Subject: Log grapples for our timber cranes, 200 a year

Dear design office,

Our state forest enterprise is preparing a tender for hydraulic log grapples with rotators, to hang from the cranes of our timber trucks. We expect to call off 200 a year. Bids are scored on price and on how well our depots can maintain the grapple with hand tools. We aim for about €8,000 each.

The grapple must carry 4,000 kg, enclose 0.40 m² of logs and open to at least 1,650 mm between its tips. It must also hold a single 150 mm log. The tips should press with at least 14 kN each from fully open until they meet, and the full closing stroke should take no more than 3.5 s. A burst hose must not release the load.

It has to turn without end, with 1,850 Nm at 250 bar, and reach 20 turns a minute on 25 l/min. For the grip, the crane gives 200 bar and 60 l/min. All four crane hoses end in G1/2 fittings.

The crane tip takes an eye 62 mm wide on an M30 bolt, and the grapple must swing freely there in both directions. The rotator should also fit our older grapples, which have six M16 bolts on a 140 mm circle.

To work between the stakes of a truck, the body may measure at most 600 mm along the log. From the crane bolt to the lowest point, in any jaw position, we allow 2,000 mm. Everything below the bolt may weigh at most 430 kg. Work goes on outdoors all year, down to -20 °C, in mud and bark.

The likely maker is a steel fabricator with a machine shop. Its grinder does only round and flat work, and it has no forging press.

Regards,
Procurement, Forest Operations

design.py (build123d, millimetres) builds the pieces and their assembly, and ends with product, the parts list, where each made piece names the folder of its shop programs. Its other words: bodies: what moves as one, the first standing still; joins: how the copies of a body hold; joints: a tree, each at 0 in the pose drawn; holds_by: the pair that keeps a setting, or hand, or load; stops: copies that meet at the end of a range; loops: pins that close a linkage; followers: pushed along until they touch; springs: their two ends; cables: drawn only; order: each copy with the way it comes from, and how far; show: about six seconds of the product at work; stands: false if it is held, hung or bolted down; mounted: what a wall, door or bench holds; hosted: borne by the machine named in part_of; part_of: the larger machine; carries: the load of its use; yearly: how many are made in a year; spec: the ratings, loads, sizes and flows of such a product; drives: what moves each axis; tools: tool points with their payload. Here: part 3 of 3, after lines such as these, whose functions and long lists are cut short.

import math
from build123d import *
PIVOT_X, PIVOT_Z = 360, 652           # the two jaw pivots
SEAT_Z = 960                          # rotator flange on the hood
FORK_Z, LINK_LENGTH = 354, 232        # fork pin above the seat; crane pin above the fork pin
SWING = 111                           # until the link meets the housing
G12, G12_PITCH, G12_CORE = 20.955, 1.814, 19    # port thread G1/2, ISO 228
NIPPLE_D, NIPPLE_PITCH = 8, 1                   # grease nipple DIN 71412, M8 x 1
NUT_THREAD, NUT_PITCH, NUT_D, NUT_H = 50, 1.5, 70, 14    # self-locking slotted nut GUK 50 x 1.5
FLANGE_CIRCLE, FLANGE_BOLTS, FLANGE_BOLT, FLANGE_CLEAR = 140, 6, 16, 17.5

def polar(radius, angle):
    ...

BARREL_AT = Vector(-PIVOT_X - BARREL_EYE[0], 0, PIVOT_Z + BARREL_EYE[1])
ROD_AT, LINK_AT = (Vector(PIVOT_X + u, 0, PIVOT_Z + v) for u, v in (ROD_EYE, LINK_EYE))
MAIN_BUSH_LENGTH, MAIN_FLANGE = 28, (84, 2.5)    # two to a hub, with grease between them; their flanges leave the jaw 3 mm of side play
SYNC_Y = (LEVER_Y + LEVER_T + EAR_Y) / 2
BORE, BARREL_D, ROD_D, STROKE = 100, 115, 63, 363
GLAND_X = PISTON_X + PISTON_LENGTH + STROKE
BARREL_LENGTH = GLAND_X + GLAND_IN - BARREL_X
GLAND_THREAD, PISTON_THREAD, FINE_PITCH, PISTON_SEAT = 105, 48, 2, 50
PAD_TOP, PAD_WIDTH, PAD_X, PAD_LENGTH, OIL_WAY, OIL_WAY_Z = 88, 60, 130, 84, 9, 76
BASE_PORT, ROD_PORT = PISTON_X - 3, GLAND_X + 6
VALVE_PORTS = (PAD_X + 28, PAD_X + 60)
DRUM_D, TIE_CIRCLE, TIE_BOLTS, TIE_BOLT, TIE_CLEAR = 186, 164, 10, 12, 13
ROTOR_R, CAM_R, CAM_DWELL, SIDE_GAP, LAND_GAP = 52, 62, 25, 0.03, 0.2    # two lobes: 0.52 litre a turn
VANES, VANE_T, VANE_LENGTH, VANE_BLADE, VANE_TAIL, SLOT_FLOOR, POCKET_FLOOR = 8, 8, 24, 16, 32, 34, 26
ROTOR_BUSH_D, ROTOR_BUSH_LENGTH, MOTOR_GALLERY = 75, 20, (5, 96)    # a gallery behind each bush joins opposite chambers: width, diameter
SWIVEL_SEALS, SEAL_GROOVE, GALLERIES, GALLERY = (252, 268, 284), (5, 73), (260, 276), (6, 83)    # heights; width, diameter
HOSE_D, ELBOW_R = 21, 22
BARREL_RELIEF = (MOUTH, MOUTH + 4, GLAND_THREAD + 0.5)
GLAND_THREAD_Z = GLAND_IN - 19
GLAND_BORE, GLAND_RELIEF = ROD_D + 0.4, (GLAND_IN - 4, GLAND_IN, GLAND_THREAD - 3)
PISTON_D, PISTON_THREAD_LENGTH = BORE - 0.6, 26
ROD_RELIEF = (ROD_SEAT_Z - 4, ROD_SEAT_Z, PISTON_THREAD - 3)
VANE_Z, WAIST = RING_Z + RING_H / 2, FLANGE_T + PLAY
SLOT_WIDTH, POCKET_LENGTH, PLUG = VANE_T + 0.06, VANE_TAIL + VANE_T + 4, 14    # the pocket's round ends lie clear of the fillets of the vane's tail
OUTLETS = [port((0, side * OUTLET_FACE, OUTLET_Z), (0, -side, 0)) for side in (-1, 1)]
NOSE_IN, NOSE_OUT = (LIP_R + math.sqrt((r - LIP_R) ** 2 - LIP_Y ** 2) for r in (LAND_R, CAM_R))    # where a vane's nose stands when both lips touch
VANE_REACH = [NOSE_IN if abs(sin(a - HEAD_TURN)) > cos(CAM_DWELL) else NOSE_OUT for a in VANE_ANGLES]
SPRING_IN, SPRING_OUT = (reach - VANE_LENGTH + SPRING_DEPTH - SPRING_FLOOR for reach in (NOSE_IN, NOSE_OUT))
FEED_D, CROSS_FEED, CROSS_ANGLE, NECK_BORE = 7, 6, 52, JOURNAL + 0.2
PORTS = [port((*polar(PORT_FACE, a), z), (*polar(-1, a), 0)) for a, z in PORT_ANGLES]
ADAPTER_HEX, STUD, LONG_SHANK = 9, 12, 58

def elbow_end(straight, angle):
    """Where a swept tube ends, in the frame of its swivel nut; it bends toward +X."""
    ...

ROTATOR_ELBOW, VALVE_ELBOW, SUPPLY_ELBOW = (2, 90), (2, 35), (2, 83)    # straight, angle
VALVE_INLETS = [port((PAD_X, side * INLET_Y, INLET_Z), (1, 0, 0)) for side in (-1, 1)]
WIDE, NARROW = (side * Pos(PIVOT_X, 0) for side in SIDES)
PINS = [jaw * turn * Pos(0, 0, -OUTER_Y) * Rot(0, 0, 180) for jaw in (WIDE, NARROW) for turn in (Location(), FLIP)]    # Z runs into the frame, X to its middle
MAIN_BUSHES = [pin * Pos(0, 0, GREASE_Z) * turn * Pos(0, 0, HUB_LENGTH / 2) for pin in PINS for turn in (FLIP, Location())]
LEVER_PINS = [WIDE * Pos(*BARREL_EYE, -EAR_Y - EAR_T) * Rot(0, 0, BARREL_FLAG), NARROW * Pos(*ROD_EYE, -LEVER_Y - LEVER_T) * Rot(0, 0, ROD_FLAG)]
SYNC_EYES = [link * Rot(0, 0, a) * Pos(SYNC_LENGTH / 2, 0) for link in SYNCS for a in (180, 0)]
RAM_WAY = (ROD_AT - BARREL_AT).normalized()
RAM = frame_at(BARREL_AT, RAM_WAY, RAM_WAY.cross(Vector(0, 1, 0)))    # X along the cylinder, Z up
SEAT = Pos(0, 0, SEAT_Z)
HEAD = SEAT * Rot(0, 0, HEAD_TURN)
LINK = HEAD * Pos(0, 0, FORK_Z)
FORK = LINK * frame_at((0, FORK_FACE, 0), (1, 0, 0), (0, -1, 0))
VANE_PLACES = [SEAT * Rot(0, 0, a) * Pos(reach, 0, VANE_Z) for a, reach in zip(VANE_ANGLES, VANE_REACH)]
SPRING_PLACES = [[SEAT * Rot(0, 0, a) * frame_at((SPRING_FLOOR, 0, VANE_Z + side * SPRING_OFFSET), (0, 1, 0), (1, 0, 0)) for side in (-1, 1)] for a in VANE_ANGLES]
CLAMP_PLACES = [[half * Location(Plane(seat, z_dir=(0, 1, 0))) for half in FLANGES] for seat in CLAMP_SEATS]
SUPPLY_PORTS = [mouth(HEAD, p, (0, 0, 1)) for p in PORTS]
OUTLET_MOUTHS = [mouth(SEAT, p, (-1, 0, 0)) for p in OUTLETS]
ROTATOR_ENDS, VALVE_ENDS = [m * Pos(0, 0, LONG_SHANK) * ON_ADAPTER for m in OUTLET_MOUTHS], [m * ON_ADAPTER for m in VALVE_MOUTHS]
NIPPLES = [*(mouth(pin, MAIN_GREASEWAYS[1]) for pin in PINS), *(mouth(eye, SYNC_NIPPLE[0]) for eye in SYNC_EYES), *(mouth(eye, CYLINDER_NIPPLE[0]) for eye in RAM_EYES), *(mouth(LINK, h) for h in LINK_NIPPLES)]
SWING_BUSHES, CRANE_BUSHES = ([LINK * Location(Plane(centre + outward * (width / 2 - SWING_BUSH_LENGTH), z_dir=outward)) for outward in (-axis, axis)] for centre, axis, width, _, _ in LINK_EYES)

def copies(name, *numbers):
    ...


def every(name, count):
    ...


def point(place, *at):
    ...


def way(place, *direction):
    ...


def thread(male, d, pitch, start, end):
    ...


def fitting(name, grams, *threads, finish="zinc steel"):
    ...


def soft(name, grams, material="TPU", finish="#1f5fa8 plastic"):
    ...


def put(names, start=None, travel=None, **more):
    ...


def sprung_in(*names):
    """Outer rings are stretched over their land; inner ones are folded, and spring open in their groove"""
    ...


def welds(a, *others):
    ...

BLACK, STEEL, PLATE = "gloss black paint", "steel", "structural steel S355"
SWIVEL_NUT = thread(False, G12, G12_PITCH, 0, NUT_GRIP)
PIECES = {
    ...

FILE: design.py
    "Locknut": fitting("self-locking slotted nut GUK, M50 x 1.5", 170, thread(False, NUT_THREAD, NUT_PITCH, 0, NUT_H)),
    "Grease nipple": fitting("grease nipple DIN 71412 A, M8 x 1", 5, thread(True, NIPPLE_D, NIPPLE_PITCH, 0, -5.5)),
    "Shaft plug": fitting("socket plug DIN 906, M14 x 1.5", 9, thread(True, PLUG, 1.5, 0, -10)),
    "Adapter": fitting("male adapter G1/2 with captive seal", 75, thread(True, G12, G12_PITCH, 0, -STUD), thread(True, G12, G12_PITCH, ADAPTER_HEX, ADAPTER_HEX + STUD)),
    "Long adapter": fitting("long male adapter G1/2 with captive seal", 260, thread(True, G12, G12_PITCH, 0, -STUD), thread(True, G12, G12_PITCH, LONG_SHANK + ADAPTER_HEX, LONG_SHANK + ADAPTER_HEX + STUD)),
    "Supply elbow": fitting("swept swivel elbow G1/2 with coupling nipple", 190, SWIVEL_NUT),
    "Rotator hose end": fitting("crimped hose end, 90 degree swivel G1/2, for DN12 hose", 165, SWIVEL_NUT),
    "Valve hose end": fitting("crimped hose end, angled swivel G1/2, for DN12 hose", 150, SWIVEL_NUT),
    "Dust cap": {**soft("threaded dust cap G1/2", 3, "HDPE", "#e03a34 plastic"), "threads": [SWIVEL_NUT]},
    "Nipple cap": soft("grease nipple cap", 1, "TPE", "#e03a34 plastic"),
    "Holding valve": {**fitting("flanged pilot-operated load-holding valve, G1/2, 350 bar, 120 l/min", 1700, finish=BLACK),
                      "threads": [{"male": False, "d": G12, "pitch": G12_PITCH, "from": list(h["at"]), "to": [PAD_X + 15, *h["at"][1:]]} for h in VALVE_INLETS]},
    **{name: {"bought": "axial needle bearing AXK 6590 with washer LS 6590, 255 kN static", "material": "bearing steel 100Cr6", "finish": STEEL, "grams": grams} for name, grams in (("Needle cage", 40), ("Bearing washer", 124))},
    "Piston seal": soft("double-acting piston seal 100 x 86 x 7", 15), "Rod seal": soft("rod seal 63 x 73 x 8", 9), "Rod wiper": soft("rod wiper 63 x 71 x 6", 5),
    "Swivel seal": soft("rotary swivel seal 65 x 73 x 5", 5), "Shaft seal": soft("rotary pressure seal 65 x 75 x 8", 9), "Shaft wiper": soft("shaft dust seal 65 x 73 x 6", 5),
    "Piston guide": {**soft("split guide ring 100 x 97 x 10", 6, "phenolic laminate", "#8a5a2b plastic"), "flexible": True},
    "Rod guide": {**soft("split guide ring 63 x 66 x 15", 6, "phenolic laminate", "#8a5a2b plastic"), "flexible": True},
    "Gland back-up ring": {**soft("scarf-cut back-up ring 95.2 x 100 x 1.4", 2, "PTFE", "white plastic"), "flexible": True},    # its cut closes in the bore and isn't drawn
}
PIECES["Barrel"]["threads"] = [thread(False, GLAND_THREAD, FINE_PITCH, BARREL_RELIEF[1], BARREL_LENGTH)]
PIECES["Gland"]["threads"] = [thread(True, GLAND_THREAD, FINE_PITCH, GLAND_THREAD_Z, GLAND_RELIEF[0])]
PIECES["Piston"]["threads"] = [thread(False, PISTON_THREAD, FINE_PITCH, 0, PISTON_THREAD_LENGTH)]
PIECES["Piston rod"]["threads"] = [thread(True, PISTON_THREAD, FINE_PITCH, 0, ROD_RELIEF[0])]

# All sixteen springs are the same part; it has two names because it is drawn at two lengths
SPRINGS = [f"{'Vane spring' if reach == NOSE_OUT else 'Vane spring at land'}-{2 * VANE_REACH[:k].count(reach) + n}" for k, reach in enumerate(VANE_REACH) for n in (1, 2)]
FRAME = [*every("Outer side", 2), *every("Inner side", 2), "Hood top-1", "Seat ring-1", *every("Side tie", 2), *every("Frame boss", 4), *every("Pin keeper", 4)]
BODIES = {
    "boom tip": ["Eye liner-1"],
    "swing link": ["Swing link-1", *every("Swing bush", 2), *every("Crane bush", 2), *copies("Grease nipple", 11, 12), *every("Nipple cap", 2)],
    "rotator head": ["Upper housing-1", "Stator ring-1", "Lower housing-1", *every("Tie bolt", TIE_BOLTS), *every("Dowel", 4), *every("Housing O-ring", 2), *every("Swivel seal", 3), "Shaft seal-1", "Shaft wiper-1",
                     *every("Rotor bush", 2), *every("Bearing washer", 2), *every("Bearing shim", 2), "Stop screw-1", "Hose guard-1", *every("Guard screw", 2), "Fork pin-1", "Fork washer-1", "Fork nut-1", *every("Adapter", 4), *every("Dust cap", 2), *every("Supply elbow", 2)],
    "frame": [*FRAME, "Belly plate-1", *every("Belly rib", 2), *every("Belly screw", 4), *every("Main pin", 4), *every("Pin head", 4), *every("Locknut", 4), *every("Grease nipple", 4),
              *every("Flange", 2), *every("Lower clamp screw", 2), *every("Upper clamp screw", 2), *every("Flange bolt", FLANGE_BOLTS), "Rotator shaft-1", *every("Shaft plug", 4),
              *every("Side ring", 2), *every("Needle cage", 2), *SPRINGS, *every("Long adapter", 2), *every("Rotator hose end", 2)],
    **{f"vane {n}": copies("Vane", n) for n in range(1, VANES + 1)},
    "wide jaw": [*every("Wide tine", 2), "Wide blade-1", "Wide tube-1", *every("Wide lever", 2), "Wide ear left-1", "Wide ear right-1", *copies("Gusset", 1, 2), *copies("Hub", 1, 2), *copies("Main bush", 1, 2, 3, 4),
                 "Barrel pin-1", "Pin flag-1", "Flag screw-1"],
    "narrow jaw": [*every("Narrow tine", 2), "Narrow blade-1", "Narrow tube-1", *every("Narrow lever", 2), "Narrow ear left-1", "Narrow ear right-1", *copies("Gusset", 3, 4), *copies("Hub", 3, 4), *copies("Main bush", 5, 6, 7, 8),
                   "Rod pin-1", *every("Link pin", 2), *every("Set screw", 2), "Pin flag-2", "Flag screw-2"],
    "near link": ["Sync bar-1", *copies("Sync eye", 1, 2), *copies("Link bush", 1, 2), *copies("Grease nipple", 5, 6)],
    "far link": ["Sync bar-2", *copies("Sync eye", 3, 4), *copies("Link bush", 3, 4), *copies("Grease nipple", 7, 8)],
    "barrel": ["Barrel-1", "Cylinder base-1", "Cylinder eye-1", *copies("Link bush", 5, 6), "Grease nipple-9", "Valve pad-1", *every("Port block", 2), "Base pipe-1", "Feed pipe-1", "Gland-1", "Rod guide-1", *every("Rod seal", 2),
               "Rod wiper-1", "Gland O-ring-1", "Gland back-up ring-1", "Holding valve-1", *every("Valve O-ring", 2), *every("Valve screw", 4), *copies("Adapter", 5, 6), *every("Valve hose end", 2)],
    "rod": ["Piston rod-1", "Cylinder eye-2", *copies("Link bush", 7, 8), "Grease nipple-10", "Piston-1", "Piston seal-1", *every("Piston guide", 2), "Piston O-ring-1"],
}

# MAG welds, with preheat on wear steel and C45; the pins are plug-welded into their heads and flags. The beads aren't drawn
# The cross tubes have 12 mm fillets all round, on the tines and on both sides of each lever and ear.
# The frame is welded on a jig whose mandrels and sleeves set the four pockets for the hubs within 0.5 mm; the hubs are faced to length in the welded jaws.
# Pipes, pad and port blocks are TIG-welded together on the bench, where every socket lies open all round. They then go on the barrel, which is threaded and honed afterwards.
# Piston and gland are tightened to 850 N m, the tie bolts crosswise to 130 N m. They, and every screw and plug without a locking nut, are set in locking compound.
JOINS = [
    *(j for n in (1, 2) for j in welds(f"Inner side-{n}", "Hood top-1", f"Outer side-{n}", f"Side tie-{n}") + welds(f"Outer side-{n}", f"Side tie-{n}")), *welds("Hood top-1", "Seat ring-1"),
    *(j for k, n in enumerate((1, 2, 2, 1), 1) for j in welds(f"Inner side-{n}", f"Frame boss-{k}") + welds(f"Outer side-{n}", f"Pin keeper-{k}") + welds(f"Main pin-{k}", f"Pin head-{k}")),
    *(j for jaw, k in (("Wide", 0), ("Narrow", 2)) for n, hand in ((1, "left"), (2, "right")) for j in
      welds(f"{jaw} tine-{n}", f"{jaw} tube-1", f"{jaw} blade-1", f"{jaw} ear {hand}-1", f"Gusset-{k + n}", f"Hub-{k + 3 - n}") + welds(f"{jaw} tube-1", f"{jaw} lever-{n}", f"{jaw} ear {hand}-1")),
    *([pin, f"Pin flag-{n}", "weld"] for n, pin in enumerate(("Barrel pin-1", "Rod pin-1"), 1)), *welds("Belly plate-1", *every("Belly rib", 2)),
    *welds("Sync bar-1", *copies("Sync eye", 1, 2)), *welds("Sync bar-2", *copies("Sync eye", 3, 4)),
    *welds("Cylinder base-1", "Cylinder eye-1", "Barrel-1"), *welds("Barrel-1", "Valve pad-1", *every("Port block", 2)), *welds("Piston rod-1", "Cylinder eye-2"),
    *welds("Base pipe-1", "Valve pad-1", "Port block-1"), *welds("Feed pipe-1", "Valve pad-1", "Port block-2"),
    *([f"Main bush-{n}", f"Hub-{(n + 1) // 2}", "press"] for n in range(1, 9)), *([f"Link bush-{n}", f"Sync eye-{n}", "press"] for n in range(1, 5)),
    *([f"Link bush-{n}", f"Cylinder eye-{(n - 3) // 2}", "press"] for n in range(5, 9)), *([bush_copy, "Swing link-1", "press"] for bush_copy in every("Swing bush", 2) + every("Crane bush", 2)),
    *([ring_copy, "Rotator shaft-1", "press"] for ring_copy in every("Side ring", 2)), *([half, "Rotator shaft-1", "clamp"] for half in every("Flange", 2)),
    *([name, housing, "press"] for n, housing in enumerate(("Lower housing-1", "Upper housing-1"), 1) for name in (f"Rotor bush-{n}", *copies("Dowel", 2 * n - 1, 2 * n))),
    ["Nipple cap-1", "Grease nipple-11", "snap"], ["Nipple cap-2", "Grease nipple-12", "snap"],
]

UP, DOWN, ACROSS, OUT = (0, 0, 1), (0, 0, -1), [0, 1, 0], (0, 0, 1)
FORWARD, BACKWARD = list(RAM_WAY), list(-RAM_WAY)


def screwed(name, numbers, places, travel=40):
    return [put(f"{name}-{n}", way(place, *OUT), travel) for n, place in zip(numbers, places)]


def jaw_steps(jaw, place, first):
    steps = [put(f"{jaw} tube-1")]
    for n, hand, side in ((1, "left", 1), (2, "right", -1)):
        steps += [put(name, way(place, 0, 0, side), 250) for name in (f"{jaw} lever-{n}", f"{jaw} ear {hand}-1")]
    for n, side in ((1, 1), (2, -1)):
        steps += [{"group": f"{jaw} tine {n}", "steps": [put(f"{jaw} tine-{n}"), put(f"Gusset-{first + n}", way(place, 0, 0, -side), 20), put(f"Hub-{first + 3 - n}", way(place, 0, 0, side), 80)]},
                  put(f"@{jaw} tine {n}", way(place, 0, 0, side), 80)]
    return steps + [put(f"{jaw} blade-1", way(place, 1, 0, 0), 120), *screwed("Main bush", range(2 * first + 1, 2 * first + 5), MAIN_BUSHES[2 * first:], MAIN_BUSH_LENGTH + 2)]


def link_steps(n):
    ends = (2 * n - 1, 2 * n)
    return [put(f"Sync bar-{n}"), *(put(f"Sync eye-{k}", way(SYNC_EYES[k - 1], 1, 0, 0), 40) for k in ends), put(copies("Link bush", *ends), ACROSS, 60),
            *screwed("Grease nipple", [k + 4 for k in ends], [NIPPLES[k + 3] for k in ends])]


def bushed_eye(n):
    return [put(f"Link bush-{2 * n + 3}", (0, 1, 0), 60), put(f"Link bush-{2 * n + 4}", (0, -1, 0), 60), *screwed("Grease nipple", [n + 8], [NIPPLES[n + 7]])]


def pinned(n, pin, **entry):
    place = LEVER_PINS[n - 1]
    return [{"group": f"lever pin {n}", "steps": [put(pin), put(f"Pin flag-{n}", way(place, *DOWN), 20)]}, {"put": [f"@lever pin {n}"], **entry}, put(f"Flag screw-{n}", way(place, *DOWN), 30)]


CYLINDER_STEPS = [
    put("Barrel-1"),
    {"group": "oil lines", "steps": [put("Valve pad-1"), put("Base pipe-1", BACKWARD, 20), put("Feed pipe-1", FORWARD, 20), put("Port block-1", BACKWARD, 20), put("Port block-2", FORWARD, 20)]},
    put("@oil lines", way(RAM, *UP), 40), put("Cylinder base-1", BACKWARD, 40), put("Cylinder eye-1", BACKWARD, 40), *bushed_eye(1),
    {"group": "rod", "steps": [put("Piston rod-1"), put("Cylinder eye-2", FORWARD, 40), *bushed_eye(2),
                               {"group": "gland", "steps": [put("Gland-1"), *sprung_in("Rod guide-1", *every("Rod seal", 2), "Rod wiper-1", "Gland back-up ring-1", "Gland O-ring-1")]}, put("@gland", BACKWARD, 480), *sprung_in("Piston O-ring-1"),
                               put("Piston-1", BACKWARD, 60), *sprung_in("Piston seal-1", *every("Piston guide", 2))]}, put("@rod", FORWARD, 460),
    put(every("Valve O-ring", 2), way(RAM, *UP), 20), put("Holding valve-1", way(RAM, *UP), 40), put(every("Valve screw", 4), way(RAM, *UP), 60), put(copies("Adapter", 5, 6), BACKWARD, 30),
    put(every("Valve hose end", 2), BACKWARD, 30)]
# The motor is closed on the bench: a band, as for piston rings, holds the vanes in until the ring has pushed it off. Only the springs' 8 N each press on it.
ROTATOR_STEPS = [
    put("Lower housing-1"), put("Rotor bush-1", UP, 50), *sprung_in("Shaft wiper-1", "Shaft seal-1"), put(copies("Dowel", 1, 2), UP, 30), put("Housing O-ring-1", UP, 20),
    put("Bearing shim-1", UP, 30), put("Bearing washer-1", UP, 30), put("Needle cage-1", UP, 30),
    {"group": "motor", "steps": [put("Rotator shaft-1"), put(copies("Shaft plug", 1, 2), DOWN, 20), put(copies("Shaft plug", 3, 4), UP, 20), put("Side ring-1", DOWN, 160), put("Side ring-2", UP, 90),
                                 *(step for k, place in enumerate(VANE_PLACES) for step in (put(SPRINGS[2 * k:2 * k + 2], way(place, 1, 0, 0), 40), put(f"Vane-{k + 1}", way(place, 1, 0, 0), 40))),
                                 put("Stator ring-1", UP, 160)]},
    put("@motor", UP, 180), put("Needle cage-2", UP, 90), put("Bearing washer-2", UP, 90), put("Bearing shim-2", UP, 90),
    {"group": "cover", "steps": [put("Upper housing-1"), put("Rotor bush-2", DOWN, 50), *sprung_in(*every("Swivel seal", 3)), put(copies("Dowel", 3, 4), DOWN, 30), put("Housing O-ring-2", DOWN, 20)]},
    put("@cover", UP, 100), put(every("Tie bolt", TIE_BOLTS), DOWN, 150), put("Flange-1", (0, -1, 0), 60), put("Flange-2", (0, 1, 0), 60),
    *screwed("Lower clamp screw", (1, 2), CLAMP_PLACES[0], 70), *screwed("Upper clamp screw", (1, 2), CLAMP_PLACES[1], 70)]
FRAME_STEPS = [
    put("Hood top-1"), put("Seat ring-1", DOWN, 120),
    *(step for n, side, bosses in ((1, -1, (1, 4)), (2, 1, (2, 3))) for step in (
        put(f"Inner side-{n}", (0, side, 0), 100), put(copies("Frame boss", *bosses), (0, -side, 0), 20), put(f"Side tie-{n}", (0, side, 0), 40), put(f"Outer side-{n}", (0, side, 0), 120),
        put(copies("Pin keeper", *bosses), (0, side, 0), 20))),
    {"group": "rotator", "steps": ROTATOR_STEPS}, put("@rotator", UP, 60), put(every("Flange bolt", FLANGE_BOLTS), DOWN, 60)]
# With the jaws closed, barrel pin, rod pin and valve stand outside the frame, so that the cylinder can be changed in place.
ORDER = [
    *jaw_steps("Wide", WIDE, 0),
    {"group": "cylinder", "steps": CYLINDER_STEPS}, put("@cylinder", UP, 200),
    *(step for n in (1, 2) for step in ({"group": f"link {n}", "steps": link_steps(n)}, put(f"@link {n}", UP, 300))),
    *pinned(1, "Barrel pin-1", **{"from": [0, -1, 0], "travel": 400}),
    {"group": "narrow jaw", "steps": jaw_steps("Narrow", NARROW, 2)}, put("@narrow jaw", (1, 0, 0), 300),
    *pinned(2, "Rod pin-1", **{"from": [0, 1, 0], "travel": 320, "turn": {"at": list(ROD_AT), "axis": way(NARROW, *OUT), "angle": 60}}),
    put("Link pin-1", path=[[0, 90, 0], [0, 0, -200]]), put("Link pin-2", path=[[0, -90, 0], [0, 0, -200]]), put(every("Set screw", 2), DOWN, 40),
    {"group": "frame", "steps": FRAME_STEPS}, put("@frame", UP, 450),
    *(step for n, pin in enumerate(PINS, 1) for step in (
        {"group": f"main pin {n}", "steps": [put(f"Main pin-{n}"), put(f"Pin head-{n}", way(pin, *DOWN), 20), put(f"Grease nipple-{n}", way(pin, *DOWN), 30)]},
        put(f"@main pin {n}", way(pin, *DOWN), 130), put(f"Locknut-{n}", way(pin, *UP), NUT_H + 4))),
    {"group": "belly", "steps": [put("Belly plate-1"), put(every("Belly rib", 2), DOWN, 20)]}, put("@belly", DOWN, 80), put(every("Belly screw", 4), DOWN, 40),
    put("Hose guard-1", way(HEAD, 0, -1, 0), 150), put(every("Guard screw", 2), UP, 50),
    {"group": "swing link", "steps": [put("Swing link-1"), *screwed("Swing bush", (1, 2), SWING_BUSHES), *screwed("Crane bush", [1], CRANE_BUSHES), put("Eye liner-1", way(CRANE_BUSHES[1], *OUT), 70),
                                      *screwed("Crane bush", [2], CRANE_BUSHES[1:]), *screwed("Grease nipple", (11, 12), NIPPLES[-2:]), *screwed("Nipple cap", (1, 2), NIPPLES[-2:])]},
    put("@swing link", UP, 120), put("Stop screw-1", way(FORK, *DOWN), 30), put("Fork pin-1", way(FORK, *DOWN), 200), put("Fork washer-1", way(FORK, *UP), 60), put("Fork nut-1", way(FORK, *UP), 40),
    *screwed("Adapter", range(1, 5), SUPPLY_PORTS), *screwed("Dust cap", (1, 2), SUPPLY_PORTS[:2]), *screwed("Supply elbow", (1, 2), SUPPLY_PORTS[2:]),
    *screwed("Long adapter", (1, 2), OUTLET_MOUTHS), *screwed("Rotator hose end", (1, 2), OUTLET_MOUTHS)]


def hose(k, loop):
    """Compact two-braid DN12 hose from an outlet of the shaft, over a loop that gives the barrel its travel, to the holding valve."""
    start, end = ROTATOR_ENDS[k] * Location(elbow_end(*ROTATOR_ELBOW)), VALVE_ENDS[k] * Location(elbow_end(*VALVE_ELBOW))
    through = [["frame", point(start, 0, 0, 36), way(start, *UP)], *(["barrel", *station] for station in loop), ["barrel", point(end, 0, 0, 36), way(end, *DOWN)]]
    return {"d": HOSE_D, "finish": "black rubber", "through": through}


def inside(frame, h):
    """A point at the floor of a port."""
    return point(frame, *(Vector(h["at"]) + Vector(h["along"]) * (STUD + 2)))


def oil(bar, inlet, outlet, bore):
    return {"of": "oil", "bar": bar, "in": inlet, "out": outlet, "bore": bore}


product = {
    "name": "Hydraulic log grapple with rotator", "yearly": 200, "part_of": "forestry crane", "stands": False, "mounted": ["Eye liner-1"],
    # It hangs from the crane at work, and stands on its blades when it is put down.
    "pieces": PIECES, "bodies": BODIES, "joins": JOINS, "order": ORDER,
    "joints": [
        {"name": "crane pin", "type": "hinge", "on": "boom tip", "moves": "swing link", "at": point(LINK, 0, 0, LINK_LENGTH), "axis": way(LINK, 1, 0, 0), "range": [-60, 60], "hosted": True, "holds_by": "load"},
        {"name": "swing", "type": "hinge", "on": "swing link", "moves": "rotator head", "at": point(LINK, 0, 0, 0), "axis": way(LINK, 0, 1, 0), "range": [-SWING, SWING], "holds_by": "load"},
        # It turns without end; the hoses below it turn with the frame.
        {"name": "rotator", "type": "hinge", "on": "rotator head", "moves": "frame", "at": [0, 0, SEAT_Z + VANE_Z], "axis": [0, 0, 1]},
        *({"name": f"vane {k + 1}", "type": "slide", "on": "frame", "moves": f"vane {k + 1}", "at": point(place, -VANE_LENGTH / 2, 0, 0), "axis": way(place, 1, 0, 0), "range": [NOSE_IN - reach, NOSE_OUT - reach]}
          for k, (place, reach) in enumerate(zip(VANE_PLACES, VANE_REACH))),
        {"name": "wide jaw", "type": "hinge", "on": "frame", "moves": "wide jaw", "at": [-PIVOT_X, 0, PIVOT_Z], "axis": [0, -1, 0], "range": [0, 121]},
        {"name": "narrow jaw", "type": "hinge", "on": "frame", "moves": "narrow jaw", "at": [PIVOT_X, 0, PIVOT_Z], "axis": [0, 1, 0], "range": [0, 114]},
        *({"name": name, "type": "hinge", "on": "wide jaw", "moves": name, "at": list(BARREL_AT + Vector(0, y, 0)), "axis": ACROSS} for name, y in (("near link", -SYNC_Y), ("far link", SYNC_Y), ("barrel", 0))),
        {"name": "cylinder", "type": "slide", "on": "barrel", "moves": "rod", "at": point(RAM, GLAND_X, 0, 0), "axis": FORWARD, "range": [0, STROKE]},
    ],
    "loops": [{"between": ["rod", "narrow jaw"], "at": list(ROD_AT), "axis": ACROSS},
              *({"between": [name, "narrow jaw"], "at": list(LINK_AT + Vector(0, y, 0)), "axis": ACROSS} for name, y in (("near link", -SYNC_Y), ("far link", SYNC_Y)))],
    "stops": [{"joint": "cylinder", "at": 0, "between": ["Piston-1", "Cylinder base-1"]}, {"joint": "cylinder", "at": STROKE, "between": ["Piston-1", "Gland-1"]},
              *({"joint": "swing", "at": angle, "between": ["Swing link-1", "Upper housing-1"]} for angle in (-SWING, SWING))],
    # The oil is balanced across each vane, so its two springs, 10 to 16 N together, keep it on the ring.
    "followers": [{"joint": f"vane {n}", "between": [f"Vane-{n}", "Stator ring-1"], "toward": 1} for n in range(1, VANES + 1)],
    "springs": [{"copy": SPRINGS[2 * k + n], "from": ["frame", point(place, 0, 0, 0)], "to": [f"vane {k + 1}", point(place, 0, 0, SPRING_OUT if reach == NOSE_OUT else SPRING_IN)]}
                for k, (pair, reach) in enumerate(zip(SPRING_PLACES, VANE_REACH)) for n, place in enumerate(pair)],
    # Rotator: 520 cm3 a turn give 2,070 N m at 250 bar, less about 100 of friction. Some 14 l/min then leak past rotor and vanes, so 20 rpm take 24 l/min.
    # Cylinder: 200 bar on a 100 mm bore pushes 157 kN and pulls 95 kN; 60 l/min close the jaws in 2.9 s. The tips press 16 kN open and 18 kN as they meet.
    "drives": [{"joint": "rotator", "by": ["Stator ring-1", "Rotator shaft-1"], "rated": 1850, "peak": 1970, "speed": 120},
               {"joint": "cylinder", "by": ["Barrel-1", "Piston-1"], "rated": 157000, "peak": 157000, "speed": 127, "brake": True}],
    # The logs lie in the closed jaws, where 4,000 kg ask 76 kN of the cylinder. The point is the middle of the bundle, named on the frame
    "tools": [{"on": "Belly plate-1", "at": [0, 0, 170], "payload_kg": 4000}],
    # No electrics. The carrier supplies all four lines, with their valves, relief and stop:
    #   turn left and right, 250 bar, 20 to 25 l/min: outer ports, drillings, kidneys, vane chambers, and by the galleries behind the bushes to the opposite ones;
    #   close, 200 bar, 60 l/min: inner port, lower swivel gallery, shaft, near hose, holding valve, base pipe, base of the cylinder;
    #   open, 200 bar, 60 l/min: inner port, upper swivel gallery, shaft, far hose, holding valve (it lifts the check), feed pipe, rod end; the base then returns 100 l/min through the valve.
    # The hoses have 600 and 575 mm of free length, which keeps them at their least radius of 90 or more over the whole stroke
    "cables": [hose(0, [([-303, -188, 1031], [-0.95, 0.29, -0.26]), ([-372, -127, 976], [-0.21, 0.74, -0.68]), ([-346, -56, 909], [0.7, 0.57, -0.56])]),
               hose(1, [([-247, 128, 1085], [-0.91, -0.4, 0.12]), ([-330, 72, 1052], [-0.49, -0.55, -0.68]), ([-342, 31, 971], [0.25, -0.27, -0.93])])],
    "show": [{"move": {"rotator": 90, "swing": 8}, "seconds": 1.2}, {"move": {"cylinder": STROKE, "swing": 0}, "seconds": 2.9}, {"move": {"rotator": -60, "swing": -10, "crane pin": 12}, "seconds": 1.4},
             {"move": {"cylinder": 0, "rotator": 0, "swing": 0, "crane pin": 0}, "seconds": 1.8}],
    "spec": {"grams": 355000, "size": [1950, 520, 1590], "mates": [["Upper housing-1", "G1/2"], ["Flange-1", "PCD 140"]],
             "work": [{"drive": "cylinder", "by": "fluid", "out": "wide jaw", "travel": 120, "newtons": 14e6, "rated": 157000}],
             "loads": [{"in": "Barrel-1", "bar": 200}, {"in": "Stator ring-1", "bar": 250}, {"joint": "rotator", "newton_metres": 1850}],
             "flows": [*(oil(200, inside(HEAD, PORTS[k + 1]), inside(SEAT, OUTLETS[k]), GALLERY[0] - 1) for k in range(2)),
                       oil(200, point(RAM, VALVE_PORTS[0], 0, PAD_TOP - 2), point(RAM, BASE_PORT, 0, BORE / 2 - 7), OIL_WAY - 2),
                       oil(200, point(RAM, VALVE_PORTS[1], 0, PAD_TOP - 2), point(RAM, GLAND_X - 50, 0, BORE / 2 - 7), OIL_WAY - 2),
                       *(oil(250, inside(HEAD, PORTS[k]), point(HEAD, *polar(ROTOR_R + 4, 90 + side * CROSS_ANGLE), VANE_Z), MOTOR_GALLERY[0] - 1) for k, side in ((0, -1), (3, 1)))]},
    "carries": [{"on": every("Hub", 4), "newtons": 39240}],
}
